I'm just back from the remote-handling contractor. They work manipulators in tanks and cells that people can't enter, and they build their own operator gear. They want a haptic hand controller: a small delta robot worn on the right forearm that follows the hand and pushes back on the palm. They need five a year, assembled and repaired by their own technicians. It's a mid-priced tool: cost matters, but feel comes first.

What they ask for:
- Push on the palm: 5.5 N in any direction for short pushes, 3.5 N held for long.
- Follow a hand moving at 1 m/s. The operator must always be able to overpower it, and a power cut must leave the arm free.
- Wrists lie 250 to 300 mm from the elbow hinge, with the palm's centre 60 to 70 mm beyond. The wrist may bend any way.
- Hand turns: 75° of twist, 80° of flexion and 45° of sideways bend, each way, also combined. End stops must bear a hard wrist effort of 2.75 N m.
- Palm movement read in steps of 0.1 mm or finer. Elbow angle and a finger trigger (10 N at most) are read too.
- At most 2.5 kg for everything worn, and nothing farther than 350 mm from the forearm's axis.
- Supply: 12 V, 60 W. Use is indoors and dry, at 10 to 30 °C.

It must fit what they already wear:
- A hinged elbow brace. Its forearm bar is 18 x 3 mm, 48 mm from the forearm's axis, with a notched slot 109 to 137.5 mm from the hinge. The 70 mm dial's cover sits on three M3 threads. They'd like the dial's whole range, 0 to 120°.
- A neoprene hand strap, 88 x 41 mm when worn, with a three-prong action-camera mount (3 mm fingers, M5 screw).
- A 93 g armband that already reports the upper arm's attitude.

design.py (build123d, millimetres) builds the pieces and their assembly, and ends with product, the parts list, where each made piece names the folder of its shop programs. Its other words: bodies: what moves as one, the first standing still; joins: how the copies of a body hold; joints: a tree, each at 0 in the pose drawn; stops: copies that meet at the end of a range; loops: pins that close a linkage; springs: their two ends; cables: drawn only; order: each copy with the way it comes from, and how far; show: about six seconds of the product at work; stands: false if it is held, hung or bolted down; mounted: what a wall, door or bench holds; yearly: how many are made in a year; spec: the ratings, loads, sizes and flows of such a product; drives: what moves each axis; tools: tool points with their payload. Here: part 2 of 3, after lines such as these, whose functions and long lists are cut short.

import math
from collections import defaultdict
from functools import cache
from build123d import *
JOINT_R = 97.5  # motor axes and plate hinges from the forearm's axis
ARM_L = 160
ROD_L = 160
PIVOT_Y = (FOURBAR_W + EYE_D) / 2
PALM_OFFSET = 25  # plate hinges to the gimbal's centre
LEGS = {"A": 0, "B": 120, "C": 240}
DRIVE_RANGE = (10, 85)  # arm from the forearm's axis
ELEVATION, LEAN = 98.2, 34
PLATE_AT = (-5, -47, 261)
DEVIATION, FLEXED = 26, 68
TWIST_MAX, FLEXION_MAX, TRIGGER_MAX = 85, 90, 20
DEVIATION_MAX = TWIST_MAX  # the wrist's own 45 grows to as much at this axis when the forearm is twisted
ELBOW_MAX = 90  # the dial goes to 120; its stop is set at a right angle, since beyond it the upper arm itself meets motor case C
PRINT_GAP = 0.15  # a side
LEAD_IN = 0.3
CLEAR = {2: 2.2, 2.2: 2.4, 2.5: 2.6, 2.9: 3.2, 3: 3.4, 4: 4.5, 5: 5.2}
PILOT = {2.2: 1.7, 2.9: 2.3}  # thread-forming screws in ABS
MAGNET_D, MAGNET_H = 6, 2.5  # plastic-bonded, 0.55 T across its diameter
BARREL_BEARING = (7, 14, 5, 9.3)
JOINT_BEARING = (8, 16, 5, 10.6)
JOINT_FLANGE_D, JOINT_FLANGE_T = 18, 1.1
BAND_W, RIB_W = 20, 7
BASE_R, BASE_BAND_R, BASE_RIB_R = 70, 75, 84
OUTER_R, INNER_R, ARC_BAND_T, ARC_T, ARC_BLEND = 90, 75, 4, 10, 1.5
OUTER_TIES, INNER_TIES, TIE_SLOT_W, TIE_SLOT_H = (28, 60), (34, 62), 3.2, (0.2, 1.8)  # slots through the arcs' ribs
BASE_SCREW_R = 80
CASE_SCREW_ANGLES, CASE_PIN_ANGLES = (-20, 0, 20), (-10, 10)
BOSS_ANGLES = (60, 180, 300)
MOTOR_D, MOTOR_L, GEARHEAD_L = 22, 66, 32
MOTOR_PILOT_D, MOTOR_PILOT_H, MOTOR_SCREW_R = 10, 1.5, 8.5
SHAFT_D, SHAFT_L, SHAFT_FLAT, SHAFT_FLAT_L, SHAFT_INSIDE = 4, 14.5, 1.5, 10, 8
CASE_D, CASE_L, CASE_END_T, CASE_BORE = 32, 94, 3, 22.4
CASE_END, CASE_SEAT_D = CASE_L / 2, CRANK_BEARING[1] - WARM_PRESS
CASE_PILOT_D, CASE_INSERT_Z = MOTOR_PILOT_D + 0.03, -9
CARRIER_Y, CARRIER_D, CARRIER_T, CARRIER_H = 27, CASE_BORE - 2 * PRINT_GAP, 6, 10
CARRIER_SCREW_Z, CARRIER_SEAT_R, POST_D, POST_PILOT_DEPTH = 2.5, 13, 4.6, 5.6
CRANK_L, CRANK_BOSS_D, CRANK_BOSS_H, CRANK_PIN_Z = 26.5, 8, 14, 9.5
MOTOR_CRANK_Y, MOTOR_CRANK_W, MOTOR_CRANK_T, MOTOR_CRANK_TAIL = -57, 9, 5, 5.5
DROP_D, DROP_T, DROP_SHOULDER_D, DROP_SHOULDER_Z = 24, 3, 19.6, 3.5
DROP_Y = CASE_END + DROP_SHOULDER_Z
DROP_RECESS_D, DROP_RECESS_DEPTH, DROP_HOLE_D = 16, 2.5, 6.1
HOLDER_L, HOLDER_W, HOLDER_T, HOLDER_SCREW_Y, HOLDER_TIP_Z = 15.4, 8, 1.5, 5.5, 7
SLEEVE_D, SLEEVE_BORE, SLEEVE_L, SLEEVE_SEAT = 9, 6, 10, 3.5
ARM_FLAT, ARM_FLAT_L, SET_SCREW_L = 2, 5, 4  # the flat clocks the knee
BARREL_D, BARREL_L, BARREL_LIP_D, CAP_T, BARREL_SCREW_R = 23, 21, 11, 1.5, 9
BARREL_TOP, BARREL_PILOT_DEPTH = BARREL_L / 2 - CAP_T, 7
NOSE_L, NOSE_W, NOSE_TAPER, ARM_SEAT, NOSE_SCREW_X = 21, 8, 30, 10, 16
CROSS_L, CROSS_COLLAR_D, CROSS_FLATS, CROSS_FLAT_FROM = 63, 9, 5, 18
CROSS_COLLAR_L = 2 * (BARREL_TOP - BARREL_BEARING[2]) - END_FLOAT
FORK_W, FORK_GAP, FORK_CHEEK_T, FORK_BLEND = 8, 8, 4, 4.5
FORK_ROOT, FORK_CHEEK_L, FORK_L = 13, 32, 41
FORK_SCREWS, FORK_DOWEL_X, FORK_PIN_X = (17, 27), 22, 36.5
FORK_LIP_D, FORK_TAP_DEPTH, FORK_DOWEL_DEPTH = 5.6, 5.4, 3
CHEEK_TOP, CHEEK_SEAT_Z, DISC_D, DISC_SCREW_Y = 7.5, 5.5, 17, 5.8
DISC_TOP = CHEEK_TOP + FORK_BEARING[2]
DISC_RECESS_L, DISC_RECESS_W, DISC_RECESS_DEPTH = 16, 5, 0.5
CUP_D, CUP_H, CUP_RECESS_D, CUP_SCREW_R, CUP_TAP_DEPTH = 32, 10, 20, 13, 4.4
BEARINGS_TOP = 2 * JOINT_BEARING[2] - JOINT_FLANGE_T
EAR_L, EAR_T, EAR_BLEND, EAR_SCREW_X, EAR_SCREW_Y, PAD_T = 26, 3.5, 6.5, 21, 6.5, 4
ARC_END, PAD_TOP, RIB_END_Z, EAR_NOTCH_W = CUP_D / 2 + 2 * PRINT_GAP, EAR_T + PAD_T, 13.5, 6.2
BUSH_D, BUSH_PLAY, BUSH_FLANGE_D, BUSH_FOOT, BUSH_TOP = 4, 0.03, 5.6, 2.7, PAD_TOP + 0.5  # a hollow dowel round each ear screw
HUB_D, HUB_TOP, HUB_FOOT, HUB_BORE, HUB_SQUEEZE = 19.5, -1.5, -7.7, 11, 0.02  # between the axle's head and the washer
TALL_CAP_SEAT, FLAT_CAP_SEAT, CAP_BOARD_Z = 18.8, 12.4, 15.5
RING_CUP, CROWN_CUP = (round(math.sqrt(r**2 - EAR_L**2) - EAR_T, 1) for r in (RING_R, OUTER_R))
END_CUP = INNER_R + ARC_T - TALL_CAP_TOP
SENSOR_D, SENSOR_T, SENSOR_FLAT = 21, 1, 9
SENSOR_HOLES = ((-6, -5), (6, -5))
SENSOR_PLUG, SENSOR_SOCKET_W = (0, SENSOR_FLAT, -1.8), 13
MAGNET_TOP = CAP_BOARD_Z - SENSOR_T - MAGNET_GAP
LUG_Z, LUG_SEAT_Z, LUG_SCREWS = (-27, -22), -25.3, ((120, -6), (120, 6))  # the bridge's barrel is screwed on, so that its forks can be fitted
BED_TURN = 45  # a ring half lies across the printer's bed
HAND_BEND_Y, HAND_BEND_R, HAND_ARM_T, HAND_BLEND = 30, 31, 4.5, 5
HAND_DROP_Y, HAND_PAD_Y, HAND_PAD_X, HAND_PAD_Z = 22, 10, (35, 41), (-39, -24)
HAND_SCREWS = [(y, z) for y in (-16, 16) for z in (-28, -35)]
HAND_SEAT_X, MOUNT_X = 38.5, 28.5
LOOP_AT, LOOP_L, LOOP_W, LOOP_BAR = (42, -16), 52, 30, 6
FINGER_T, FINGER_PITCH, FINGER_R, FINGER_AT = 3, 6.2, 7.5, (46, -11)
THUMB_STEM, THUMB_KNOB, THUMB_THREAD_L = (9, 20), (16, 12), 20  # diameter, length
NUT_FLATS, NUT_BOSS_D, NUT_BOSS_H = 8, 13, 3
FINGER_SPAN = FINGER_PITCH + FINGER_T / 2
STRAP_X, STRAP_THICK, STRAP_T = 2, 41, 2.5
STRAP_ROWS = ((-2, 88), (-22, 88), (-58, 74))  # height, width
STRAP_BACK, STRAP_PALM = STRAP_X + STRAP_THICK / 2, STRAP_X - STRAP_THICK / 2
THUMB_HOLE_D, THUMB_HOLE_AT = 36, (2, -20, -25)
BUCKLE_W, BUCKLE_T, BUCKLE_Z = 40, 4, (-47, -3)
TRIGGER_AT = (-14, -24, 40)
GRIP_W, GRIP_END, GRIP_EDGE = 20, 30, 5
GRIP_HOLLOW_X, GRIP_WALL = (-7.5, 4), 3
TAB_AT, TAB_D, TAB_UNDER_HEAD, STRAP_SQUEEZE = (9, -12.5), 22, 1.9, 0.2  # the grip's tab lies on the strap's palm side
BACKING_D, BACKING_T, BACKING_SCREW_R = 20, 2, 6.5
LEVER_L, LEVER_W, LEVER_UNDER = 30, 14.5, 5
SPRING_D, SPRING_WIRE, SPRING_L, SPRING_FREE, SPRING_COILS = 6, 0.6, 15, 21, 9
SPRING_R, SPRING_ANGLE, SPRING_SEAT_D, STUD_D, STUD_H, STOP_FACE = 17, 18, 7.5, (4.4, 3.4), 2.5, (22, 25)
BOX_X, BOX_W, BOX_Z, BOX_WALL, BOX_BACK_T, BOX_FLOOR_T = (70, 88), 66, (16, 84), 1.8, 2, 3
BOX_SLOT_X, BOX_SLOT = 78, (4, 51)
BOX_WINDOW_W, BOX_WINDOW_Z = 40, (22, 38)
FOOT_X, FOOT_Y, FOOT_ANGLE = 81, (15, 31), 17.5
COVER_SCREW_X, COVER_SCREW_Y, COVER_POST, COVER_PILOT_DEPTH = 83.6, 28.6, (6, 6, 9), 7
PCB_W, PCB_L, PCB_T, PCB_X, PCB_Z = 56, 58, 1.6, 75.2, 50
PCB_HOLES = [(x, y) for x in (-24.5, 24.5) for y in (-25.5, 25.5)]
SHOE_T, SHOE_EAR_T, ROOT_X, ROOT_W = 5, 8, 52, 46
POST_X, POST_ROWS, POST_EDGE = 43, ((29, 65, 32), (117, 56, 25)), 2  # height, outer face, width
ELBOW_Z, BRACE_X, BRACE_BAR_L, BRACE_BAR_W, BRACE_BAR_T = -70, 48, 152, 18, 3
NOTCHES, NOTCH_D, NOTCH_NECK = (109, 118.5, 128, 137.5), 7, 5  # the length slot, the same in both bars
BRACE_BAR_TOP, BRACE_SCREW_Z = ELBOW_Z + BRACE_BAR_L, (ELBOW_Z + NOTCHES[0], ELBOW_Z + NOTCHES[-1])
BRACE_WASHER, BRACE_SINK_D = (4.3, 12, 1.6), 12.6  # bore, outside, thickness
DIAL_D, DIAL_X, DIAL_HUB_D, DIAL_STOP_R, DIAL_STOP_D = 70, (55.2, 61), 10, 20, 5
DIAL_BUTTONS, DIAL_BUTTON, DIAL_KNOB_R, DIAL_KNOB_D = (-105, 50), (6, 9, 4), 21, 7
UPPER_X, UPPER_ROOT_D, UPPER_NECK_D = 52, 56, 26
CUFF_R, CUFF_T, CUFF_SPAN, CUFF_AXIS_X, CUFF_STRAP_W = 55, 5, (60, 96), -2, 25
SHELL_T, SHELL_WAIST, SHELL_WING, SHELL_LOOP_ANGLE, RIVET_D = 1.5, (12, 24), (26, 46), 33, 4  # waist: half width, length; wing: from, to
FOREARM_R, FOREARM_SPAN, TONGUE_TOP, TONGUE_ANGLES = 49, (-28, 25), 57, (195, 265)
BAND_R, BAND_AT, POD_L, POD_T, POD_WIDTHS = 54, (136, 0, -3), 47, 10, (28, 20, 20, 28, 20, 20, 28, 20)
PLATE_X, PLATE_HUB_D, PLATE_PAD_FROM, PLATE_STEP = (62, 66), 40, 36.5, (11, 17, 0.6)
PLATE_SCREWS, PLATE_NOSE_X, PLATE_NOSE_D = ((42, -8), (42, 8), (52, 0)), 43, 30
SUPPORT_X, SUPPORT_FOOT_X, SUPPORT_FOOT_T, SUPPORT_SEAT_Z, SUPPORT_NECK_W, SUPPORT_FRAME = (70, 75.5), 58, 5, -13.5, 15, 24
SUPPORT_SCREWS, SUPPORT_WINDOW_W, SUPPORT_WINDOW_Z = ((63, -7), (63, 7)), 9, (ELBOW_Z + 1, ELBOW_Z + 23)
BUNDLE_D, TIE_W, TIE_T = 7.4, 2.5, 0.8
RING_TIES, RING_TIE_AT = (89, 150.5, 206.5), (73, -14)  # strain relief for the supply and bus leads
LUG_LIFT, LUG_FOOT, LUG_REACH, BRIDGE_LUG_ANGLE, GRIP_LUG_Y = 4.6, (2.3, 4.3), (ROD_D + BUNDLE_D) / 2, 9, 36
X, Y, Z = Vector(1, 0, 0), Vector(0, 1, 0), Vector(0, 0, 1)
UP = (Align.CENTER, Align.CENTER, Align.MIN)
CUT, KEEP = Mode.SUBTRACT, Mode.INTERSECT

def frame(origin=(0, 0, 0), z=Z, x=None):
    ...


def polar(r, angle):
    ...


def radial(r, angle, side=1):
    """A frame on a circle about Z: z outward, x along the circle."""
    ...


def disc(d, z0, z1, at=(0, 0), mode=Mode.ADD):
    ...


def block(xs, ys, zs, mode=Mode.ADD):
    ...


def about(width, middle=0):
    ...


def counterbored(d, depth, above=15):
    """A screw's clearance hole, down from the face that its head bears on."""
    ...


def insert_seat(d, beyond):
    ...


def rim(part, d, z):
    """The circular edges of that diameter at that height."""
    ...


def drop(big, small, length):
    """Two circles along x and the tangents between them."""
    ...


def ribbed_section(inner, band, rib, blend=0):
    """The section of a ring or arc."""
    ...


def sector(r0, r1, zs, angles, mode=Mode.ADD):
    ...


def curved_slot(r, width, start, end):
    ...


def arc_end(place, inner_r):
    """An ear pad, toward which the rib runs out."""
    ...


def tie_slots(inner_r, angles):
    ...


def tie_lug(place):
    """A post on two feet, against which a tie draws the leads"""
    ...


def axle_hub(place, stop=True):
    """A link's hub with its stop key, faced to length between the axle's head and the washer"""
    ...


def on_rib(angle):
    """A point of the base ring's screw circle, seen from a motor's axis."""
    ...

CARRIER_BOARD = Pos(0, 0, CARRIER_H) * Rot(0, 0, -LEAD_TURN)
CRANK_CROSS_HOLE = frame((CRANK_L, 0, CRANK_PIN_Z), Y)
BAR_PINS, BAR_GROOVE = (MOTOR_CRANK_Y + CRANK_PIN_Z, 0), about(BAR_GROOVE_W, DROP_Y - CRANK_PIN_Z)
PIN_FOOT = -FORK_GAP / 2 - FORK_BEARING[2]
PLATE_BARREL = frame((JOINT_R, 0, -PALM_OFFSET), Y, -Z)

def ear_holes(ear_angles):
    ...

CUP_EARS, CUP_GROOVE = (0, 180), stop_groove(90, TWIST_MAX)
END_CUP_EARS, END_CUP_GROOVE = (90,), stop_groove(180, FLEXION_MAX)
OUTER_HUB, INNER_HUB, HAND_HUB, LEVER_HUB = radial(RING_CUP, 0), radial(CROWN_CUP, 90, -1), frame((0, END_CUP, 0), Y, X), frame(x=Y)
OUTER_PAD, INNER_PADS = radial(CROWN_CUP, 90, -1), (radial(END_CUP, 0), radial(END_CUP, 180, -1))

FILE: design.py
@cache
def make_inner_arc():
    section = ribbed_section(INNER_R, INNER_R + ARC_BAND_T, INNER_R + ARC_T, ARC_BLEND)
    with BuildPart() as arc:
        revolve(section, Axis.Z, 180)
        block(about(OUTER_R), (CROWN_CUP + HUB_TOP, OUTER_R), about(BAND_W), CUT)
        for pad in INNER_PADS:
            arc_end(pad, INNER_R)
        tie_slots(INNER_R, [*INNER_TIES, *[180 - a for a in INNER_TIES]])
        axle_hub(INNER_HUB)
    return arc.part


def hand_arm(stop):
    inner_r, (back, pad), (low, high) = HAND_BEND_R - HAND_ARM_T, HAND_PAD_X, HAND_PAD_Z
    with BuildPart() as arm:
        with BuildSketch(Plane.XZ.offset(-HAND_BEND_Y)) as side:
            Polygon((inner_r, low), (pad, low), (pad, high), (back, high), (back, BAND_W / 2), (inner_r, BAND_W / 2), align=None)
            fillet([v for v in side.vertices() if math.isclose(v.X, back) and v.Y < 0], HAND_BLEND)
            fillet([v for v in side.vertices() if math.isclose(v.X, back) and v.Y > 0], back - HAND_BEND_R - 0.5)
        extrude(amount=HAND_BEND_Y - HAND_DROP_Y)
        block(HAND_PAD_X, (HAND_PAD_Y, HAND_DROP_Y), HAND_PAD_Z)
        with BuildSketch(Plane.XZ.offset(-HAND_BEND_Y)):
            with Locations((inner_r + HAND_ARM_T / 2, 0)):
                RectangleRounded(HAND_ARM_T, BAND_W, 1)
        revolve(axis=Axis((0, HAND_BEND_Y, 0), Z), revolution_arc=90)
        axle_hub(HAND_HUB, stop)
        with Locations(*[frame((HAND_SEAT_X, y, z), X) for y, z in HAND_SCREWS if y > 0]):
            counterbored(2.9, HAND_SEAT_X - back)
    return arm.part


@cache
def make_hand_arm():
    return hand_arm(stop=True)


@cache
def make_thumb_side_arm():
    other = hand_arm(stop=False)
    with BuildPart() as arm:
        add(other)
        mirror(about=Plane.XZ, mode=Mode.REPLACE)
    return arm.part


@cache
def make_hand_mount():
    slot_w = FINGER_T + 0.2
    with BuildPart() as mount:
        with BuildSketch(Plane.XZ):
            with Locations(LOOP_AT):
                SlotOverall(LOOP_L, LOOP_W, rotation=90)
                SlotOverall(LOOP_L - 2 * LOOP_BAR, LOOP_W - 2 * LOOP_BAR, rotation=90, mode=CUT)
        extrude(amount=FINGER_PITCH - slot_w / 2, both=True)
        chamfer([edge for side in mount.faces().filter_by(Axis.Y) for edge in side.edges()], 1)
        with Locations(frame((FINGER_AT[0], 0, FINGER_AT[1]), Y)):
            disc(2 * FINGER_R, *about(2 * FINGER_PITCH - slot_w))
            Hole(CLEAR[5] / 2)
        block((MOUNT_X, HAND_PAD_X[0]), about(2 * (HAND_DROP_Y - PRINT_GAP)), HAND_PAD_Z)
        block((0, FINGER_AT[0] + FINGER_R + 2 * PRINT_GAP), about(slot_w), about(2 * (FINGER_R + 2 * PRINT_GAP), FINGER_AT[1]), CUT)
        with Locations(*[frame((0, y, z), X) for y, z in HAND_SCREWS]):
            Hole(PILOT[2.9] / 2)
    return mount.part


# ---------------------------------------------------------------- trigger: x along the lever, y toward the grip, z as in its joint

TRIGGER_IN_HAND = frame(TRIGGER_AT, -Y, -X)
GRIP_Y = (EAR_L + 2 * PRINT_GAP, TRIGGER_AT[2] - STRAP_ROWS[0][0])
GRIP_Z = (TRIGGER_AT[1] - GRIP_END, PAD_TOP)
GRIP_LUG = frame((GRIP_W / 2 + LUG_LIFT, GRIP_LUG_Y, PAD_TOP - LUG_REACH), Y, Z)
LEVER_Z = (HUB_TOP - LEVER_W, HUB_TOP)
TAB = frame((TRIGGER_AT[0] - STRAP_PALM - STRAP_SQUEEZE, TRIGGER_AT[2] - TAB_AT[1], TRIGGER_AT[1] - TAB_AT[0]), X, Y)
TAB_SCREWS = [polar(BACKING_SCREW_R, a) for a in (0, 120, 240)]
# The spring stands free between two studs, along the chord that the lever's stud travels
SPRING = frame((*polar(SPRING_R, SPRING_ANGLE), sum(LEVER_Z) / 2), Y.rotate(Axis.Z, SPRING_ANGLE + TRIGGER_MAX / 2), X.rotate(Axis.Z, SPRING_ANGLE + TRIGGER_MAX / 2))


def spring_stud(place):
    with Locations(place):
        Cone(STUD_D[0] / 2, STUD_D[1] / 2, STUD_H, align=UP)


@cache
def make_trigger_grip():
    stop = [Vector(x, LEVER_UNDER).rotate(Axis.Z, TRIGGER_MAX) for x in STOP_FACE]
    seat = [tuple((SPRING * Pos(x, 0, SPRING_L)).position)[:2] for x in (-SPRING_SEAT_D / 2, SPRING_SEAT_D / 2 + 2)]
    tab_x, tab_y, tab_z = TAB.position
    with BuildPart() as grip:
        block(about(GRIP_W), GRIP_Y, GRIP_Z)
        fillet(grip.faces().sort_by(Axis.Z)[0].edges().filter_by(Axis.Y), GRIP_EDGE)
        chamfer(grip.faces().sort_by(Axis.Y)[0].edges().filter_by(Axis.Z), 1.5)
        block(about(GRIP_W), (ARC_END, GRIP_Y[0] + 2), (EAR_T, PAD_TOP))
        with Locations(*ear_holes(END_CUP_EARS)):
            disc(BUSH_D, EAR_T, PAD_TOP, mode=CUT)
        with BuildSketch(Plane.XY.offset(LEVER_Z[0])):
            Polygon(*seat, *stop, (stop[1].X, GRIP_Y[0]), (0, GRIP_Y[1] - 2), (0, GRIP_Y[0]), align=None)
        extrude(amount=LEVER_W, dir=Z)
        spring_stud(SPRING * Pos(0, 0, SPRING_L) * Rot(180, 0, 0))
        block(GRIP_HOLLOW_X, (GRIP_Y[0] + GRIP_WALL, GRIP_Y[1]), (GRIP_Z[0] + GRIP_WALL, GRIP_Z[1] - GRIP_WALL), CUT)
        block((tab_x, GRIP_W / 2), (GRIP_Y[1], tab_y), about(TAB_D, tab_z))
        with Locations(TAB):
            disc(TAB_D, 0, GRIP_W / 2 - tab_x)
            with Locations(*[(*screw, TAB_UNDER_HEAD) for screw in TAB_SCREWS]):
                counterbored(2, TAB_UNDER_HEAD)
        tie_lug(GRIP_LUG)
    return grip.part


@cache
def make_strap_backing():
    """Lies inside the strap; three screws pierce the neoprene and draw it against the grip's tab."""
    with BuildPart() as backing:
        disc(BACKING_D, 0, BACKING_T)
        with Locations(*TAB_SCREWS):
            Hole(2 / 2)
    return backing.part


@cache
def make_trigger_lever():
    with BuildPart() as lever:
        with BuildSketch(Plane.XY.offset(LEVER_Z[0])) as side:
            with BuildLine():
                Polyline((0, -LEVER_UNDER - 1), (0, LEVER_UNDER), (LEVER_L - 4, LEVER_UNDER), (LEVER_L, -2), (LEVER_L - 3, -LEVER_UNDER))
                ThreePointArc((LEVER_L - 3, -LEVER_UNDER), (LEVER_L / 2, -2), (0, -LEVER_UNDER - 1))
            make_face()
            fillet([v for v in side.vertices() if v.X > LEVER_L / 2], 1.5)
            Circle(HUB_D / 2)
        extrude(amount=LEVER_W, dir=Z)
        axle_hub(LEVER_HUB)
        with Locations(SPRING):
            disc(SPRING_SEAT_D, -STUD_H, 0)
            disc(SPRING_SEAT_D, 0, STUD_H, mode=CUT)
        spring_stud(SPRING)
    return lever.part


@cache
def make_trigger_spring():
    with BuildPart() as spring:
        disc(SPRING_D, 0, SPRING_L)
        Hole(SPRING_D / 2 - SPRING_WIRE)
    return spring.part


# ---------------------------------------------------------------- electronics

PCB_FRAME = frame((PCB_X, 0, PCB_Z), X, Y)
BOX_FLOOR = BOX_Z[0] + BOX_FLOOR_T
BOX_SEAM = BOX_X[0] + BOX_BACK_T


@cache
def make_encoder_board():
    with BuildPart() as board:
        disc(SENSOR_D, 0, SENSOR_T)
        block(about(SENSOR_D), (SENSOR_FLAT, SENSOR_D), (0, SENSOR_T), CUT)
        with Locations(*SENSOR_HOLES):
            Hole(CLEAR[2.2] / 2)
    return board.part


@cache
def make_controller_board():
    with BuildPart() as board:
        block(about(PCB_W), about(PCB_L), (0, PCB_T))
        with Locations(*PCB_HOLES):
            Hole(CLEAR[2.2] / 2)
    return board.part


@cache
def make_board_holder():
    lip_w, lip_top = BOX_W - 2 * (BOX_WALL + PRINT_GAP), BOX_Z[1] - BOX_WALL - PRINT_GAP
    with BuildPart() as holder:
        block((BOX_X[0], BOX_SEAM + 2), about(lip_w), (BOX_Z[0], lip_top))
        block((BOX_SEAM, BOX_X[1]), about(lip_w - 2 * BOX_WALL), (BOX_Z[0], lip_top - BOX_WALL), CUT)
        block((BOX_X[0], BOX_SEAM), about(BOX_W), BOX_Z)
        block(BOX_X, about(BOX_W), (BOX_Z[0], BOX_FLOOR))
        block((BOX_X[1] - BOX_WALL, BOX_X[1]), about(BOX_WINDOW_W - 2 * PRINT_GAP), (BOX_FLOOR, BOX_WINDOW_Z[0]))
        block((BOX_SEAM, BOX_SLOT_X - BOX_SLOT[0] / 2), about(BOX_SLOT[1] - 2 * PRINT_GAP), (lip_top - BOX_WALL, BOX_Z[1]))
        for side in (-1, 1):
            block((BOX_X[0], FOOT_X), [side * y for y in FOOT_Y], (RIB_W / 2, BOX_Z[0]))
        disc(2 * (BASE_BAND_R + PRINT_GAP), 0, BAND_W / 2 + PRINT_GAP, mode=CUT)
        with Locations(*[frame((*polar(BASE_SCREW_R, a), RIB_W / 2), -Z) for a in (-FOOT_ANGLE, FOOT_ANGLE)]):
            insert_seat(3, 2.5)
        with Locations(*[(COVER_SCREW_X, y) for y in (-COVER_SCREW_Y, COVER_SCREW_Y)]):
            disc(CLEAR[2.2], BOX_Z[0], BOX_FLOOR, mode=CUT)
        with Locations(PCB_FRAME):
            with Locations(*PCB_HOLES):
                disc(POST_D, BOX_SEAM - PCB_X, 0)
                disc(PILOT[2.2], BOX_X[0] - PCB_X, 0, mode=CUT)
    return holder.part


@cache
def make_board_cover():
    """Slot and window are notches, closed by a tongue and a sill of the holder: the cover comes off with the leads plugged in."""
    with BuildPart() as cover:
        block((BOX_SEAM, BOX_X[1]), about(BOX_W), (BOX_FLOOR, BOX_Z[1]))
        chamfer(cover.faces().sort_by(Axis.X)[-1].edges().group_by(Axis.Z)[-1], 2 * LEAD_IN)
        block((BOX_SEAM, BOX_X[1] - BOX_WALL), about(BOX_W - 2 * BOX_WALL), (BOX_FLOOR, BOX_Z[1] - BOX_WALL), CUT)
        with Locations(*[(COVER_SCREW_X, y, BOX_FLOOR) for y in (-COVER_SCREW_Y, COVER_SCREW_Y)]):
            Box(*COVER_POST, align=UP)
            disc(PILOT[2.2], 0, COVER_PILOT_DEPTH, mode=CUT)
        block((BOX_SEAM, BOX_SLOT_X + BOX_SLOT[0] / 2), about(BOX_SLOT[1]), (PCB_Z, BOX_Z[1]), CUT)
        block((PCB_X, BOX_X[1]), about(BOX_WINDOW_W), (BOX_FLOOR, BOX_WINDOW_Z[1]), CUT)
    return cover.part


# ---------------------------------------------------------------- brace fittings

SHOE_EAR_R, SHOE_BLANK_R = BASE_R - SHOE_EAR_T, BASE_R + PRINT_GAP
FLANGE_ANGLES = (-BOSS_ANGLES[0], BOSS_ANGLES[0])
SUPPORT_BOARD = frame((SUPPORT_X[0], 0, ELBOW_Z), -X, -Y)
BRACE_INSERTS = [frame((BRACE_X + BRACE_BAR_T, 0, z), -X) for z in BRACE_SCREW_Z]  # the bar bears on them


@cache
def make_brace_flange():
    (neck_z, neck_x, neck_w), top = POST_ROWS[0], BAND_W / 2
    with BuildPart() as flange:
        for z, x, w in POST_ROWS:
            with BuildSketch(Plane.XY.offset(z)):
                with Locations(((POST_X + x) / 2, 0)):
                    RectangleRounded(x - POST_X, w, 3)
        loft()
        fillet(flange.faces().sort_by(Axis.Z)[-1].edges(), POST_EDGE)
        for z, x, w in ((top, SHOE_BLANK_R, ROOT_W), ((top + neck_z) / 2, neck_x + 1, neck_w + 4), (neck_z, neck_x, neck_w)):
            with BuildSketch(Plane.XY.offset(z)):
                with Locations(((ROOT_X + x) / 2, 0)):
                    RectangleRounded(x - ROOT_X, w, 3)
        loft()
        block((ROOT_X, SHOE_BLANK_R), about(ROOT_W), about(BAND_W))
        sector(BASE_R - SHOE_T, SHOE_BLANK_R, about(BAND_W), FLANGE_ANGLES)
        with Locations(*[radial(0, a) for a in FLANGE_ANGLES]):
            disc(BAND_W - 0.5, SHOE_EAR_R, SHOE_BLANK_R)
        disc(2 * BASE_R, -BAND_W, 2 * BRACE_BAR_TOP, mode=KEEP)
        with Locations(*[radial(SHOE_EAR_R, a) * Rot(180, 0, 0) for a in FLANGE_ANGLES]):  # from the far side, so that the screws draw them in
            insert_seat(4, SHOE_EAR_T)
        block((BRACE_X - 2 * PRINT_GAP, BRACE_X + BRACE_BAR_T), about(BRACE_BAR_W + 2 * PRINT_GAP), (0, BRACE_BAR_TOP), CUT)
        with Locations(*BRACE_INSERTS):
            disc(BRACE_SINK_D, 0, BAND_W, mode=CUT)
            insert_seat(4, 1.5)
        with Locations(*SUPPORT_SCREWS):
            disc(PILOT[2.9], -top, -top + 7, mode=CUT)
    return flange.part


@cache
def make_elbow_support():
    foot_z = (-BAND_W / 2 - SUPPORT_FOOT_T, -BAND_W / 2)
    with BuildPart() as support:
        block(SUPPORT_X, about(SUPPORT_FRAME), about(SUPPORT_FRAME, ELBOW_Z))
        fillet(support.edges().filter_by(Axis.X), 2)
        block(SUPPORT_X, about(SUPPORT_NECK_W), (ELBOW_Z, foot_z[0]))
        block((SUPPORT_FOOT_X, SUPPORT_X[1]), about(SUPPORT_FRAME), foot_z)
        chamfer(support.faces().sort_by(Axis.Z)[-1].edges().sort_by(Axis.X)[-1], 2.5)
        block(SUPPORT_X, about(SUPPORT_WINDOW_W), SUPPORT_WINDOW_Z, CUT)
        block(SUPPORT_X, about(SENSOR_SOCKET_W), (SUPPORT_WINDOW_Z[0], ELBOW_Z + SENSOR_FLAT), CUT)
        with Locations(*[frame((x, y, SUPPORT_SEAT_Z), -Z) for x, y in SUPPORT_SCREWS]):
            counterbored(2.9, SUPPORT_FOOT_T, above=SUPPORT_FOOT_T)
        with Locations(SUPPORT_BOARD):
            with Locations(*SENSOR_HOLES):
                Hole(PILOT[2.2] / 2)
    return support.part


@cache
def make_magnet_plate():
    outline = drop(PLATE_HUB_D, PLATE_NOSE_D, PLATE_NOSE_X)
    foot = UPPER_X + BRACE_BAR_T
    with BuildPart() as plate:
        extrude(outline.moved(Pos(0, 0, foot)), PLATE_X[1] - foot)
        chamfer(plate.faces().sort_by(Axis.Z)[-1].edges(), 1)
        disc(2 * PLATE_PAD_FROM, foot, PLATE_X[0], mode=CUT)
        sector(*PLATE_STEP[:2], (PLATE_X[1] - PLATE_STEP[2], PLATE_X[1]), (0, 360), CUT)
        disc(MAGNET_D + 2 * PRINT_GAP, PLATE_X[1] - MAGNET_H, PLATE_X[1], mode=CUT)
        with Locations(*PLATE_SCREWS):
            Hole(CLEAR[3] / 2)
    return plate.part


# ---------------------------------------------------------------- bought units

@cache
def make_gearmotor():
    with BuildPart() as motor:
        disc(MOTOR_D, -GEARHEAD_L, 0)
        disc(MOTOR_D - 1, -MOTOR_L, 0)
        disc(MOTOR_D, -MOTOR_L + 1, -GEARHEAD_L - 1)
        disc(MOTOR_PILOT_D, 0, MOTOR_PILOT_H)
        disc(SHAFT_D + 0.04, -SHAFT_INSIDE, MOTOR_PILOT_H, mode=CUT)
        with PolarLocations(MOTOR_SCREW_R, 3):
            disc(3, -4.5, 0, mode=CUT)
        with GridLocations(5, 0, 2, 1):
            block(about(2), about(0.5), (-MOTOR_L - 3, -MOTOR_L))
    return motor.part


@cache
def make_gearmotor_shaft():
    with BuildPart() as shaft:
        disc(SHAFT_D, -SHAFT_INSIDE, SHAFT_L)
        chamfer(rim(shaft, SHAFT_D, SHAFT_L), LEAD_IN)
        block((SHAFT_FLAT, SHAFT_D), about(SHAFT_D), (SHAFT_L - SHAFT_FLAT_L, SHAFT_L), CUT)
    return shaft.part


def brace_bar_outline():
    with BuildSketch() as sketch:
        RectangleRounded(BRACE_BAR_L, BRACE_BAR_W, 5, align=(Align.MIN, Align.CENTER))
        with Locations(*[(x, 0) for x in NOTCHES]):
            Circle(NOTCH_D / 2, mode=CUT)
        with Locations((NOTCHES[0], 0)):
            Rectangle(NOTCHES[-1] - NOTCHES[0], NOTCH_NECK, align=(Align.MIN, Align.CENTER), mode=CUT)
    return sketch.sketch


@cache
def make_brace_hinge():
    """The brace's forearm bar and dial, about the elbow's axis: x along a straight upper arm."""
    bar = brace_bar_outline().moved(Pos(0, 0, BRACE_X) * Rot(0, 0, 180))
    with BuildPart() as hinge:
        disc(DIAL_D, *DIAL_X)
        fillet(rim(hinge, DIAL_D, DIAL_X[1]), 3)
        sector(17, 27, (DIAL_X[1] - 0.8, DIAL_X[1]), (0, 360), CUT)
        with Locations((0, 0, DIAL_X[1] - 0.8)):
            with PolarLocations(25, 24):
                Box(3, 0.8, 1, mode=CUT)
        with Locations(*[Rot(0, 0, a) * Pos(0, 0, DIAL_X[1] + 0.5) for a in DIAL_BUTTONS]):
            block((DIAL_D / 2 - DIAL_BUTTON[0], DIAL_D / 2), about(DIAL_BUTTON[1]), (-DIAL_BUTTON[2], 0))
            disc(DIAL_KNOB_D, -DIAL_BUTTON[2], 0, (DIAL_KNOB_R, 0))
        disc(DIAL_D, BRACE_X, UPPER_X - 0.2)
        extrude(bar, BRACE_BAR_T, dir=Z)
        sector(UPPER_ROOT_D / 2 + 2, DIAL_D / 2, (BRACE_X, DIAL_X[0]), (55, 215))
        disc(DIAL_HUB_D - 0.06, BRACE_X, DIAL_X[0])
        disc(DIAL_STOP_D, BRACE_X, DIAL_X[0], (-DIAL_STOP_R, 0))
    return hinge.part


@cache
def make_brace_bar():
    root, outline = drop(UPPER_ROOT_D, UPPER_NECK_D, PLATE_NOSE_X), brace_bar_outline()
    stop_slot = curved_slot(DIAL_STOP_R, DIAL_STOP_D + 0.2, 180 + 0.3, 180 + ELBOW_MAX - 0.3)
    with BuildPart() as bar:
        with BuildSketch(Plane.XY.offset(UPPER_X)):
            add([root, outline])
            Circle(DIAL_HUB_D / 2, mode=CUT)
            with Locations(*PLATE_SCREWS):
                Circle(3 / 2, mode=CUT)
            add(stop_slot, mode=CUT)
        extrude(amount=BRACE_BAR_T)
    return bar.part


@cache
def make_upper_cuff():
    """About the upper arm's own axis, x toward the brace's bar: a foam pad, a winged shell that slides on the bar, and a strap."""
    middle, half, bar_x, pad_r = sum(CUFF_SPAN) / 2, (CUFF_SPAN[1] - CUFF_SPAN[0]) / 2 - 1, UPPER_X - CUFF_AXIS_X, CUFF_R - SHELL_T
    edge = [(-SHELL_WING[1], half), (-SHELL_WING[0], half), (-SHELL_WAIST[0], SHELL_WAIST[1] / 2)]
    edge += [(-y, z) for y, z in edge[::-1]]
    with BuildPart() as cuff:
        with BuildSketch(Plane.YZ) as shell:
            Polygon(*[(y, middle - z) for y, z in edge], *[(y, middle + z) for y, z in edge[::-1]], align=None)
            fillet(shell.vertices(), 5)
        extrude(amount=CUFF_R)
        sector(pad_r - 1, CUFF_R - 0.5, CUFF_SPAN, about(180), KEEP)
        with BuildSketch(Plane.XZ):
            with Locations((pad_r - CUFF_T / 2, middle)):
                RectangleRounded(CUFF_T, CUFF_SPAN[1] - CUFF_SPAN[0], 2)
        revolve(axis=Axis.Z)
        sector(pad_r - 1.5, CUFF_R, about(CUFF_STRAP_W, middle), (SHELL_LOOP_ANGLE, 360 - SHELL_LOOP_ANGLE))
        with Locations(*[radial(pad_r, a) * Pos(0, middle) for a in (-SHELL_LOOP_ANGLE, SHELL_LOOP_ANGLE)]):
            block(about(RIVET_D - 1), about(CUFF_STRAP_W + RIVET_D), (0, 2))
            with GridLocations(0, CUFF_STRAP_W + RIVET_D, 1, 2):
                disc(RIVET_D, 0, 2.5)
        with BuildSketch(Plane.XY.offset(middle - SHELL_WAIST[1] / 2 + 0.5)):
            with Locations((bar_x + 0.5, 0)):
                RectangleRounded(BRACE_BAR_T + 6, BRACE_BAR_W + 8, 3)
        extrude(amount=SHELL_WAIST[1] - 1)
        block((bar_x, bar_x + BRACE_BAR_T), about(BRACE_BAR_W), CUFF_SPAN, CUT)
    return cuff.part


@cache
def make_forearm_cuff():
    """About the forearm's own axis, which lies FOREARM_R inside the brace's bar."""
    with BuildPart() as cuff:
        sector(FOREARM_R - CUFF_T, FOREARM_R, FOREARM_SPAN, (0, 360))
        fillet(cuff.edges().filter_by(GeomType.CIRCLE), 2)
        sector(FOREARM_R - CUFF_T + 0.5, FOREARM_R - 0.5, (0, TONGUE_TOP), TONGUE_ANGLES)
        block((FOREARM_R - 3, FOREARM_R + BRACE_BAR_T + 2), about(BRACE_BAR_W + 6), about(10, FOREARM_SPAN[0] + 8))
        block((FOREARM_R, FOREARM_R + BRACE_BAR_T), about(BRACE_BAR_W), FOREARM_SPAN, CUT)
    return cuff.part


@cache
def make_armband():
    pitch = 360 / len(POD_WIDTHS)
    with BuildPart() as band:
        for k, width in enumerate(POD_WIDTHS):
            with BuildSketch(Plane(radial(BAND_R - POD_T, k * pitch))):
                RectangleRounded(width, POD_L, 4)
            extrude(amount=POD_T, taper=8)
            with BuildSketch(Plane(radial(BAND_R - POD_T + 2, (k + 0.5) * pitch))):
                reach, end, waist = 13, POD_L / 2 - 2, 6
                for side in (-1, 1):
                    points = [(-reach, end), (0, waist + 4), (reach, end), (reach, end - 5), (0, waist), (-reach, end - 5)]
                    Polygon(*[(x, side * y) for x, y in points][::-side], align=None)
            extrude(amount=4)
    return band.part


@cache
def make_hand_strap():
    with BuildPart() as strap:
        for wall, mode in ((0, Mode.ADD), (STRAP_T, CUT)):
            for z, width in STRAP_ROWS:
                with BuildSketch(Plane.XY.offset(z)):
                    with Locations((STRAP_X, 0)):
                        SlotOverall(width - 2 * wall, STRAP_THICK - 2 * wall, rotation=90)
            loft(ruled=True, mode=mode)
        with Locations(frame(THUMB_HOLE_AT, -X - Y)):
            disc(THUMB_HOLE_D, 0, STRAP_THICK, mode=CUT)
        with Locations(*[TRIGGER_IN_HAND * TAB * Pos(screw) for screw in TAB_SCREWS]):  # where the trigger's screws pierce it
            disc(2, -STRAP_T - 1, 1, mode=CUT)
    return strap.part


NUT_SEAT = frame((FINGER_AT[0], FINGER_SPAN, FINGER_AT[1]), Y, X)


@cache
def make_strap_buckle():
    with BuildPart() as buckle:
        block((STRAP_BACK, STRAP_BACK + BUCKLE_T), about(BUCKLE_W), BUCKLE_Z)
        fillet(buckle.edges().filter_by(Axis.X), 5)
        for y in (-FINGER_PITCH, 0, FINGER_PITCH):
            block((STRAP_BACK, FINGER_AT[0]), about(FINGER_T, y), about(2 * FINGER_R, FINGER_AT[1]))
            with Locations(frame((FINGER_AT[0], y, FINGER_AT[1]), Y)):
                disc(2 * FINGER_R, *about(FINGER_T))
                disc(CLEAR[5], *about(FINGER_T), mode=CUT)
        with BuildSketch(Plane(NUT_SEAT)):  # keeps the nut from turning
            Circle(NUT_BOSS_D / 2)
            RegularPolygon(NUT_FLATS / 2, 6, major_radius=False, mode=CUT)
        extrude(amount=NUT_BOSS_H)
    return buckle.part


@cache
def make_thumb_screw():
    knob_d, knob_z = THUMB_KNOB[0], (THUMB_STEM[1], THUMB_STEM[1] + THUMB_KNOB[1])
    with BuildPart() as screw:
        disc(5, -THUMB_THREAD_L, 0)
        disc(THUMB_STEM[0], 0, THUMB_STEM[1])
        disc(knob_d, *knob_z)
        with PolarLocations(2 * knob_d / 3, 6):
            disc(knob_d / 2, *knob_z, mode=CUT)
    return screw.part


@cache
def make_dome_nut():
    with BuildPart() as nut:
        disc(7.6, 0, 10)
        fillet(rim(nut, 7.6, 10), 3.6)
        with BuildSketch():
            RegularPolygon(NUT_FLATS / 2, 6, major_radius=False)
        extrude(amount=4)
        disc(5, 0, 6, mode=CUT)
    return nut.part

@cache
def make_cable_tie(rod_d):
    """Drawn round a rod at the origin and the bundle beside it."""
    apart = (rod_d + BUNDLE_D) / 2
    outside, inside = (drop(BUNDLE_D + 2 * t, rod_d + 2 * t, apart).moved(Pos(apart, 0) * Rot(0, 0, 180)) for t in (TIE_T, 0))
    with BuildPart() as tie:
        extrude(outside, TIE_W / 2, both=True)
        extrude(inside, TIE_W, both=True, mode=CUT)
        block((-rod_d / 2 - 3, -rod_d / 2 - TIE_T / 2), about(4), about(4))
    return tie.part


@cache
def make_arc_tie():
    """Through an arc's rib and round the ribbons that lie on the band beside it."""
    inside = ((TIE_SLOT_H[0] + TIE_T, ARC_T - ARC_BAND_T), (-RIB_W / 2, BAND_W / 2 + 0.2))
    with BuildPart() as tie:
        block(*[(low - TIE_T, high + TIE_T) for low, high in inside], about(TIE_W))
        fillet(tie.edges().filter_by(Axis.Z), TIE_T)
        block(*inside, about(TIE_W), CUT)
        block((inside[0][1] - 4, inside[0][1]), (-RIB_W / 2 - 3, -RIB_W / 2 - TIE_T / 2), about(4))
    return tie.part


@cache
def make_ring_tie():
    """Round the base ring's section and the leads under it."""
    r, z = RING_TIE_AT
    low = z - BUNDLE_D / 2
    with BuildSketch(Plane.XZ) as inside:
        Polygon((BASE_R, BAND_W / 2), (BASE_R, low), (r + BUNDLE_D / 2, low), (BASE_RIB_R, -RIB_W / 2), (BASE_RIB_R, RIB_W / 2), (BASE_BAND_R, BAND_W / 2), align=None)
    with BuildPart() as tie:
        with BuildSketch(Plane.XZ):
            add(inside.sketch_local)
            offset(amount=TIE_T)
            add(inside.sketch_local, mode=CUT)
        extrude(amount=TIE_W / 2, both=True)
        block((BASE_RIB_R + TIE_T / 2, BASE_RIB_R + 3), about(4), about(4))
    return tie.part


@cache
def make_plug(size):
    width, height, length, ways = size
    with BuildPart() as plug:
        block(about(width), about(height), (0, length))
        fillet(plug.edges().filter_by(Axis.Z), height / 4)
        block(about(2), (0, height / 2 + 1), (length / 2, length))
        with GridLocations(width / (ways + 0.5), 0, ways, 1):
            disc(0.4 * height, length - 6, length, mode=CUT)
    return plug.part


# ---------------------------------------------------------------- standard parts

# Head: diameter, height, edge radius, key
HEADS = {("ISO4762", 2): (3.8, 2, 0.2, 1.5), ("ISO4762", 2.5): (4.5, 2.5, 0.25, 2), ("ISO4762", 3): (5.5, 3, 0.3, 2.5), ("ISO4762", 4): (7, 4, 0.4, 3),
         ("ISO7380", 3): (5.7, 1.65, 1.35, 2), ("ISO7380", 4): (7.6, 2.2, 1.85, 2.5), ("ISO7045", 2): (4, 1.6, 0.8, 0),
         ("TAPPING", 2.2): (4.2, 1.8, 0.7, 0), ("TAPPING", 2.9): (5.5, 2.4, 1, 0)}


def key_socket(key, top, depth):
    with BuildSketch(Plane.XY.offset(top)) as socket:
        RegularPolygon(key / 2, 6, major_radius=False)
    extrude(socket.sketch, -depth, mode=CUT)


@cache
def make_screw(standard, d, length):
    across, high, edge, key = HEADS[standard, d]
    with BuildPart() as screw:
        disc(across, 0, high)
        fillet(rim(screw, across, high), edge)
        disc(d, -length, 0)
        chamfer(rim(screw, d, -length), d / 8)
        if key:
            key_socket(key, high, high / 2)
        else:
            with PolarLocations(0, 2, angular_range=180):
                block(about(across / 2), about(d / 4), (high / 2, high), CUT)
    return screw.part


@cache
def make_set_screw(d, length):
    with BuildPart() as screw:
        disc(d, -length, 0)
        chamfer(rim(screw, d, -length), d / 8)
        key_socket(d / 2, 0, length / 3)
    return screw.part


@cache
def make_ring(bore, outside, z0, z1):
    with BuildPart() as ring:
        disc(outside, z0, z1)
        Hole(bore / 2)
    return ring.part


def make_inner_ring(bearing):
    return make_ring(bearing[0], bearing[3], 0, bearing[2])


def make_outer_ring(bearing):
    return make_ring(bearing[3] + 0.4, bearing[1], 0, bearing[2])


@cache
def make_flanged_ring():
    plain = make_outer_ring(JOINT_BEARING)
    with BuildPart() as ring:
        disc(JOINT_FLANGE_D, 0, JOINT_FLANGE_T)
        Hole(JOINT_BEARING[1] / 2)
        add(plain)
    return ring.part


@cache
def make_spring_pin(d, length, wall):
    """As it sits in its hole; free, it is 0.3 larger."""
    with BuildPart() as pin:
        disc(d, 0, length)
        chamfer(pin.edges().filter_by(GeomType.CIRCLE), wall / 2)
        Hole(d / 2 - wall)
        block((0, d), about(wall / 2), (0, length), CUT)
    return pin.part


@cache
def make_pin(d, length):
    with BuildPart() as pin:
        disc(d, 0, length)
        chamfer(pin.edges().filter_by(GeomType.CIRCLE), 0.2)
    return pin.part


# ---------------------------------------------------------------- placing, in the order of assembly

PLACES, BODIES, JOINS, JOINTS, LOOPS, STOPS, DRIVES, ORDER = defaultdict(list), defaultdict(list, {"upper arm": []}), [], [], [], [], [], []
DEVICE = Pos(0, 0, ELEVATION) * Rot(0, -LEAN, 0) * Rot(0, 0, 90)
RING = DEVICE * Pos(PLATE_AT) * Pos(0, 0, PALM_OFFSET)
HAND = RING * Rot(DEVIATION, 0, 0)
ELBOW = DEVICE * frame((0, 0, ELBOW_Z), X, -Z)
UPPER = ELBOW * Rot(0, 0, -FLEXED)
TRIGGER = HAND * TRIGGER_IN_HAND
FLIP = Rot(180, 0, 0)


def point(place, at=(0, 0, 0)):
    return [round(v, 4) for v in (place * Pos(at)).position]


def heading(place, way=Z):
    return [round(v, 6) for v in (place * Pos(way)).position - place.position]


def copy(piece, place, body):
    PLACES[piece].append(place)
    BODIES[body].append(name := f"{piece}-{len(PLACES[piece])}")
    return name


def put(steps, copies, place, way=Z, travel=25):
    steps.append({"put": copies, "from": heading(place, way), "travel": travel} if steps else {"put": copies})


def fit(steps, piece, place, body, way=Z, travel=25, **joins):
    """One copy, brought from `way` in its own frame, and joined as the keywords say."""
    put(steps, [name := copy(piece, place, body)], place, way, travel)
    JOINS.extend([name, other, how] for how, other in joins.items())
    return name


def fasten(steps, piece, places, body, travel=25, **joins):
    """Like screws, pins or inserts that go in side by side."""
    put(steps, names := [copy(piece, place, body) for place in places], places[0], Z, travel)
    JOINS.extend([name, other, how] for name in names for how, other in joins.items())
    return names


def group(name, steps):
    ORDER.append({"group": name, "steps": steps})
    return [f"@{name}"]


def bearing(steps, kind, place, housing, body, way=Z, travel=25):
    """Presses a bearing into its housing, and gives the inner ring, which goes with the shaft's body."""
    outer = copy(f"{kind} outer ring", place, next(b for b, copies in BODIES.items() if housing in copies))
    inner = copy(f"{kind} inner ring", place, body)
    put(steps, [outer, inner], place, way, travel)
    JOINS.append([outer, housing, "press"])
    return inner


def hinge(name, on, moves, place, axis=Z, **more):
    JOINTS.append({"name": name, "type": "hinge", "on": on, "moves": moves, "at": point(place), "axis": heading(place, axis), **more})


def sensor(steps, place, body):
    """An encoder board, chip toward `place`'s +z, and its two screws."""
    fit(steps, "Encoder board", place, body)
    fasten(steps, "Board screw", [place * Pos(x, y, SENSOR_T) for x, y in SENSOR_HOLES], body)


def leg_pose(leg):
    """Angles of the arm, of the parallelogram's plane and of its sideways swing, for the plate at PLATE_AT."""
    u, v, w = Vector(PLATE_AT).rotate(Axis.Z, -LEGS[leg])
    reach, span = math.hypot(u, w), math.sqrt(ROD_L**2 - v**2)
    arm = math.atan2(u, w) + math.acos((ARM_L**2 + reach**2 - span**2) / (2 * ARM_L * reach))
    plane = math.atan2(u - ARM_L * math.sin(arm), w - ARM_L * math.cos(arm))
    return [math.degrees(a) for a in (arm, plane, math.asin(v / ROD_L))]


def leg_frames(leg):
    """Frames of the motor case, arm, knee shaft, left and right rod, and plate shaft."""
    arm, plane, swing = leg_pose(leg)
    case = DEVICE * Rot(0, 0, LEGS[leg]) * Pos(JOINT_R, 0, 0)
    knee = case * Rot(0, arm, 0) * Pos(0, 0, ARM_L) * Rot(0, plane - arm, 0)
    rods = [knee * Pos(0, y, 0) * Rot(-swing, 0, 0) for y in (-PIVOT_Y, PIVOT_Y)]
    return case, case * Rot(0, arm, 0), knee, rods, rods[0] * Pos(0, 0, ROD_L) * Rot(swing, 0, 0) * Pos(0, PIVOT_Y, 0)


KNEE_BARREL = frame((0, 0, ARM_L), Y, -Z)


def build_limb(leg):
    """Drive, stirrup and leg, as one group."""
    case_at, arm_at = leg_frames(leg)[:2]
    arm, steps = f"arm {leg}", []
    face = frame((0, CASE_END_T - CASE_END, 0), -Y, X)
    case = fit(steps, "Motor case", case_at, "base")
    fasten(steps, "Insert M3", [case_at * frame((*on_rib(a), CASE_INSERT_Z), -Z) for a in CASE_SCREW_ANGLES], "base", press=case)
    face_holes = [case_at * face * Pos(polar(MOTOR_SCREW_R, a)) for a in (0, 120, 240)]
    fasten(steps, "Spacer M3x3", face_holes, "base", press=case)
    motor, shaft = copy("Gearmotor", case_at * face, "base"), copy("Gearmotor shaft", arm_at * face * Rot(0, 0, 90), arm)
    put(steps, [motor, shaft], case_at, Y, CASE_L + SHAFT_L)  # with its leads already soldered on
    fasten(steps, "Screw M3x6", [hole * Pos(0, 0, CASE_END_T) for hole in face_holes], "base")

    carrier_at, inner = case_at * frame((0, CARRIER_Y, 0), Y, X), []
    fit(inner, "Encoder carrier", carrier_at, "base")
    sensor(inner, carrier_at * CARRIER_BOARD, "base")
    put(steps, group(f"drive encoder {leg}", inner), carrier_at)
    fit(steps, "Case screw", case_at * Pos(0, CARRIER_Y + CARRIER_SCREW_Z, CARRIER_SEAT_R), "base")

    # The bearing is pressed onto the crank by its inner ring, and then into the case by its outer ring
    drop_at, inner = arm_at * frame((0, DROP_Y, 0), -Y, Z), []
    crank = fit(inner, "Encoder crank", drop_at, arm)
    JOINS.append([crank, bearing(inner, "Crank bearing", drop_at * Pos(0, 0, DROP_SHOULDER_Z), case, arm), "press"])
    holder = fit(inner, "Magnet holder", drop_at, arm, -Z)
    fasten(inner, "Screw M2x6", [drop_at * frame((0, y, DROP_RECESS_DEPTH - HOLDER_T), -Z) for y in (-HOLDER_SCREW_Y, HOLDER_SCREW_Y)], arm)
    fit(inner, "Magnet", drop_at * Pos(0, 0, HOLDER_TIP_Z), arm, glue=holder)
    put(steps, group(f"encoder crank {leg}", inner), drop_at, -Z)

    # The stirrup is pinned on the bench, slides onto shaft and encoder crank together, and comes off again after two set screws
    bar_at, crank_at, stirrup, tee = arm_at * frame((0, 0, CRANK_L), Y, X), arm_at * frame((0, MOTOR_CRANK_Y, 0), Y, Z), [], []
    bar = fit(stirrup, "Cross bar", bar_at, arm)
    sleeve = fit(tee, "Arm sleeve", bar_at, arm)
    fit(tee, "Arm", arm_at * Pos(0, 0, CRANK_L + SLEEVE_SEAT), arm, weld=sleeve)
    put(stirrup, group(f"arm {leg}", tee), bar_at, Z, DROP_Y + SLEEVE_L)
    hubs = (fit(stirrup, "Motor crank", crank_at, arm, -Z), sleeve)
    pins = fasten(stirrup, "Spring pin 2x8", [bar_at * frame((-CRANK_BOSS_D / 2, 0, z), X) for z in BAR_PINS], arm, press=bar)
    JOINS.extend([pin, hub, "press"] for pin, hub in zip(pins, hubs))
    put(steps, group(f"stirrup {leg}", stirrup), arm_at, -Y)
    fit(steps, "Set screw M3", crank_at * frame((-SHAFT_D / 2 - SET_SCREW_L, 0, MOTOR_CRANK_T / 2), -X), arm)
    fit(steps, "Set screw M2", drop_at * CRANK_CROSS_HOLE * Pos(0, 0, CRANK_BOSS_D / 2), arm)
    put(steps, build_leg(leg), arm_at, Z)
    fit(steps, "Set screw M3", arm_at * KNEE_BARREL * frame((NOSE_SCREW_X, -ARM_FLAT - SET_SCREW_L, 0), -Y), arm)

    drawn = leg_pose(leg)[0]
    hinge(f"drive {leg}", "base", arm, arm_at, Y, range=[round(a - drawn, 1) for a in DRIVE_RANGE])
    DRIVES.append({"joint": f"drive {leg}", "by": [motor, shaft], "rated": 0.9, "peak": 6.6, "speed": 900, "brake": False})
    return case, group(f"limb {leg}", steps)


def fill_barrel(steps, housing, place, shaft_at, body, screw):
    """Bearings, cross shaft, cap and pivot pins of a knee or a plate bracket."""
    holder = next(b for b, copies in BODIES.items() if housing in copies)
    far = bearing(steps, "Barrel bearing", place * Pos(0, 0, -CROSS_COLLAR_L / 2 - BARREL_BEARING[2]), housing, body)
    shaft = fit(steps, "Cross shaft", shaft_at * frame(z=Y, x=X), body, travel=CROSS_L, press=far)
    near = bearing(steps, "Barrel bearing", place * Pos(0, 0, CROSS_COLLAR_L / 2), housing, body, travel=35)
    JOINS.append([shaft, near, "press"])
    fit(steps, "Barrel cap", place * Pos(0, 0, BARREL_TOP), holder)
    fasten(steps, screw, [place * Pos(0, y, BARREL_L / 2) for y in (-BARREL_SCREW_R, BARREL_SCREW_R)], holder)
    return fasten(steps, "Pivot pin", [shaft_at * frame((0, y, 0), X) for y in (-PIVOT_Y, PIVOT_Y)], body, press=shaft)


def build_leg(leg):
    """Bracket, parallelogram and knee, as one group."""
    _, arm_at, knee_at, rods_at, top_at = leg_frames(leg)
    arm, knee, top = f"arm {leg}", f"knee shaft {leg}", f"plate shaft {leg}"
    bracket_at, barrel_at = RING * Rot(0, 0, LEGS[leg]), arm_at * KNEE_BARREL
    steps, lower = [], []
    bracket = fit(steps, "Bridge barrel" if leg == "A" else "Plate bracket", bracket_at, "ring")
    top_pins = fill_barrel(steps, bracket, bracket_at * PLATE_BARREL, top_at, top, "Case screw")
    barrel = fit(lower, "Knee barrel", barrel_at, arm)
    knee_pins = fill_barrel(lower, barrel, barrel_at, knee_at, knee, "Screw M2x6")
    hinge(f"knee {leg}", arm, knee, knee_at, Y)

    forks = []
    for k, rod_at in enumerate(rods_at):
        rod, link = f"rod {leg}{k + 1}", []
        bar = fit(link, "Rod", rod_at * Pos(0, 0, FORK_CHEEK_L), rod)
        for place, body, pin in ((rod_at * frame(z=X, x=Z), knee, knee_pins[k]), (rod_at * frame((0, 0, ROD_L), X, -Z), top, top_pins[k])):
            fork = fit(link, "Fork", place, rod, -X)
            JOINS.append([fit(link, "Spring pin 1.5x8", place * Pos(FORK_PIN_X, 0, -FORK_GAP / 2), rod, press=fork), bar, "press"])
            fit(link, "Dowel 2x6", place * Pos(FORK_DOWEL_X, 0, FORK_GAP / 2 - FORK_DOWEL_DEPTH), rod, press=fork)
            JOINS.append([pin, bearing(link, "Fork bearing", place * Pos(0, 0, PIN_FOOT), fork, body), "press"])
            forks.append((place, rod, body, pin))
        put(steps, group(rod, link), rod_at, -X)
        hinge(f"knee pivot {leg}{k + 1}", knee, rod, rod_at, X)
    put(steps, group(f"knee {leg}", lower), knee_at, X, 40)
    for place, rod, body, pin in forks:
        cheek = fit(steps, "Fork cheek", place, rod)
        fasten(steps, "Screw M2x6", [place * Pos(x, 0, CHEEK_SEAT_Z) for x in FORK_SCREWS], rod)
        JOINS.append([pin, bearing(steps, "Fork bearing", place * Pos(0, 0, CHEEK_TOP), cheek, body), "press"])
        fit(steps, "Fork cap", place * Pos(0, 0, DISC_TOP), rod)
        fasten(steps, "Cap screw", [place * Pos(0, y, DISC_TOP + CAP_T - DISC_RECESS_DEPTH) for y in (-DISC_SCREW_Y, DISC_SCREW_Y)], rod)
    hinge(f"plate pivot {leg}", f"rod {leg}1", top, top_at * Pos(0, -PIVOT_Y, 0), X)
    LOOPS.append({"between": [f"rod {leg}2", top], "at": point(top_at, (0, PIVOT_Y, 0)), "axis": heading(top_at, X)})
    if leg == "A":
        hinge("plate hinge A", top, "ring", top_at, Y)
        fit(steps, "Ring bridge", bracket_at, "ring")
        fasten(steps, "Mount screw", [bracket_at * frame((x, y, LUG_SEAT_Z), -Z) for x, y in LUG_SCREWS], "ring")
    else:  # the loop closes at each of the barrel's two bearings
        LOOPS.extend({"between": [top, "ring"], "at": point(top_at, (0, y, 0)), "axis": heading(top_at, Y)} for y in (-BARREL_TOP, BARREL_TOP))
    return group(f"leg {leg}", steps)


def build_joint(name, cup, place, body, link, link_at, link_body, sensed):
    """A cup with its bearings, axle and cap, and the link that turns in it."""
    steps, hub = [], []
    cup = fit(steps, cup, place, body)
    races = [bearing(steps, "Joint bearing", at, cup, link_body, -Z) for at in (place * Pos(0, 0, -JOINT_FLANGE_T), place * Pos(0, 0, BEARINGS_TOP) * FLIP)]
    link = fit(hub, link, link_at, link_body)
    axle = fit(hub, "Joint axle", place, link_body, -Z, 35, press=link)
    fit(hub, "Hub washer", place, link_body)
    put(steps, group(f"{name} link", hub), place, -Z)
    JOINS.extend([axle, race, "press"] for race in races)
    knob = fit(steps, "Magnet screw", place, link_body)
    if sensed:
        fit(steps, "Magnet", place * Pos(0, 0, MAGNET_TOP - MAGNET_H), link_body, glue=knob)
        cap = []
        fit(cap, "Encoder cap", place, body)
        sensor(cap, place * frame((0, 0, CAP_BOARD_Z), -Z, -X), body)
        put(steps, group(f"{name} encoder", cap), place)
    else:
        fit(steps, "Idler cap", place, body)
    screw, seat = ("Screw M2x12", TALL_CAP_SEAT) if sensed else ("Screw M2x6", FLAT_CAP_SEAT)
    fasten(steps, screw, [place * Pos(x, 0, seat) for x in (-CUP_SCREW_R, CUP_SCREW_R)], body)
    return steps, [link, cup]


def ear_screws(steps, place, ear_angles, body, pad):
    holes = [place * Pos(hole) for hole in ear_holes(ear_angles)]
    fasten(steps, "Ear bush", holes, body, press=pad)
    fasten(steps, "Screw M2.5x8", [hole * Pos(0, 0, BUSH_TOP) for hole in holes], body)


def build_strap():
    """Strap, buckle and trigger, as one group, which the thumb screw frees."""
    steps, trigger, tab = [], [], TRIGGER * TAB
    strap = fit(steps, "Hand strap", HAND, "hand")
    fit(steps, "Strap buckle", HAND, "hand", X, sew=strap)
    fit(steps, "Dome nut", HAND * NUT_SEAT, "hand")

    joint, stop = build_joint("trigger", "End cup", TRIGGER, "hand", "Trigger lever", TRIGGER, "trigger", True)
    grip = fit(trigger, "Trigger grip", TRIGGER, "hand")
    fit(trigger, "Trigger spring", TRIGGER * SPRING, "hand", -Z)
    put(trigger, group("trigger joint", joint), TRIGGER * SPRING, -Z, 30)
    ear_screws(trigger, TRIGGER, END_CUP_EARS, "hand", grip)
    fit(steps, "Strap backing", tab * Pos(0, 0, 2 * STRAP_SQUEEZE - STRAP_T - BACKING_T), "hand", -Z, 10)
    put(steps, group("trigger", trigger), tab)
    fasten(steps, "Screw M2x6", [tab * Pos(*screw, TAB_UNDER_HEAD) for screw in TAB_SCREWS], "hand")
    hinge("trigger", "hand", "trigger", TRIGGER, range=[0, TRIGGER_MAX])
    STOPS.extend([{"joint": "trigger", "at": 0, "between": stop}, {"joint": "trigger", "at": TRIGGER_MAX, "between": ["Trigger lever-1", "Trigger grip-1"]}])
    return group("strap", steps)


RING_JOINT, RING_IDLER = RING * frame((RING_CUP, 0, 0), X, Y), RING * frame((-RING_CUP, 0, 0), -X, -Y)
CROWN_JOINT = HAND * Pos(0, 0, CROWN_CUP)
END_JOINT, END_IDLER = HAND * frame((0, END_CUP, 0), Y, -X), HAND * frame((0, -END_CUP, 0), -Y, X)
OUTER_ARC, INNER_ARC = HAND * frame(z=-Y, x=X), HAND * frame(z=X, x=Y)


def build_gimbal():
    """From the inner arc outward, until the ring closes round it."""
    steps, twist = build_joint("crown", "Joint cup", CROWN_JOINT, "outer arc", "Inner arc", INNER_ARC, "inner arc", True)
    ends = [build_joint("flexion", "End cup", END_JOINT, "inner arc", "Hand arm", HAND, "hand", True),
            build_joint("flexion idler", "End cup", END_IDLER, "inner arc", "Thumb side arm", HAND, "hand", False)]
    for name, place, (joint, _) in zip(("flexion", "flexion idler"), (END_JOINT, END_IDLER), ends):
        put(steps, group(f"{name} joint", joint), HAND, -Z, 50)
        ear_screws(steps, place, END_CUP_EARS, "inner arc", twist[0])
    fit(steps, "Hand mount", HAND, "hand", -X, 70)
    fasten(steps, "Mount screw", [HAND * frame((HAND_SEAT_X, y, z), X) for y, z in HAND_SCREWS], "hand")
    put(steps, build_strap(), HAND, -X, 100)
    fit(steps, "Thumb screw", HAND * frame((FINGER_AT[0], -FINGER_SPAN, FINGER_AT[1]), -Y), "hand")

    sides = [build_joint("deviation", "Joint cup", RING_JOINT, "ring", "Outer arc", OUTER_ARC, "outer arc", True),
             build_joint("deviation idler", "Joint cup", RING_IDLER, "ring", "Outer arc", HAND * frame(z=Y, x=-X), "outer arc", False)]
    for name, way, ear, (joint, (arc, _)) in zip(("deviation", "deviation idler"), (X, -X), CUP_EARS, sides):
        put(steps, group(f"{name} joint", joint), HAND, way, 40)
        ear_screws(steps, CROWN_JOINT, [ear], "outer arc", arc)
    for place, ears in ((RING, CUP_EARS), (RING * FLIP, CUP_EARS[::-1])):
        half = fit(steps, "Ring half", place * Rot(0, 0, BED_TURN), "ring", Vector(*polar(1, 90 - BED_TURN)), 60)
        for cup_at, ear in zip((RING_JOINT, RING_IDLER), ears):
            ear_screws(steps, cup_at, [ear], "ring", half)

    for name, on, moves, place, axis, most, drawn, stop in (("deviation", "ring", "outer arc", RING, X, DEVIATION_MAX, DEVIATION, sides[0][1]),
                                                            ("twist", "outer arc", "inner arc", HAND, Z, TWIST_MAX, 0, twist),
                                                            ("flexion", "inner arc", "hand", HAND, Y, FLEXION_MAX, 0, ends[0][1])):
        hinge(name, on, moves, place, axis, range=[-most - drawn, most - drawn], holds_by="hand")
        STOPS.extend({"joint": name, "at": end - drawn, "between": stop} for end in (-most, most))
    return group("hand end", steps)


def build_flange():
    steps, finger = [], []
    flange = fit(steps, "Brace flange", DEVICE, "base")
    for angle in FLANGE_ANGLES:
        fit(steps, "Insert M4", DEVICE * radial(SHOE_EAR_R, angle) * FLIP, "base", press=flange)
    fasten(steps, "Insert M4", [DEVICE * place for place in BRACE_INSERTS], "base", press=flange)
    fit(finger, "Elbow support", DEVICE, "base")
    sensor(finger, DEVICE * SUPPORT_BOARD, "base")
    put(steps, group("elbow encoder", finger), DEVICE, -Z)
    fasten(steps, "Mount screw", [DEVICE * frame((x, y, SUPPORT_SEAT_Z), -Z) for x, y in SUPPORT_SCREWS], "base")
    return group("flange", steps)
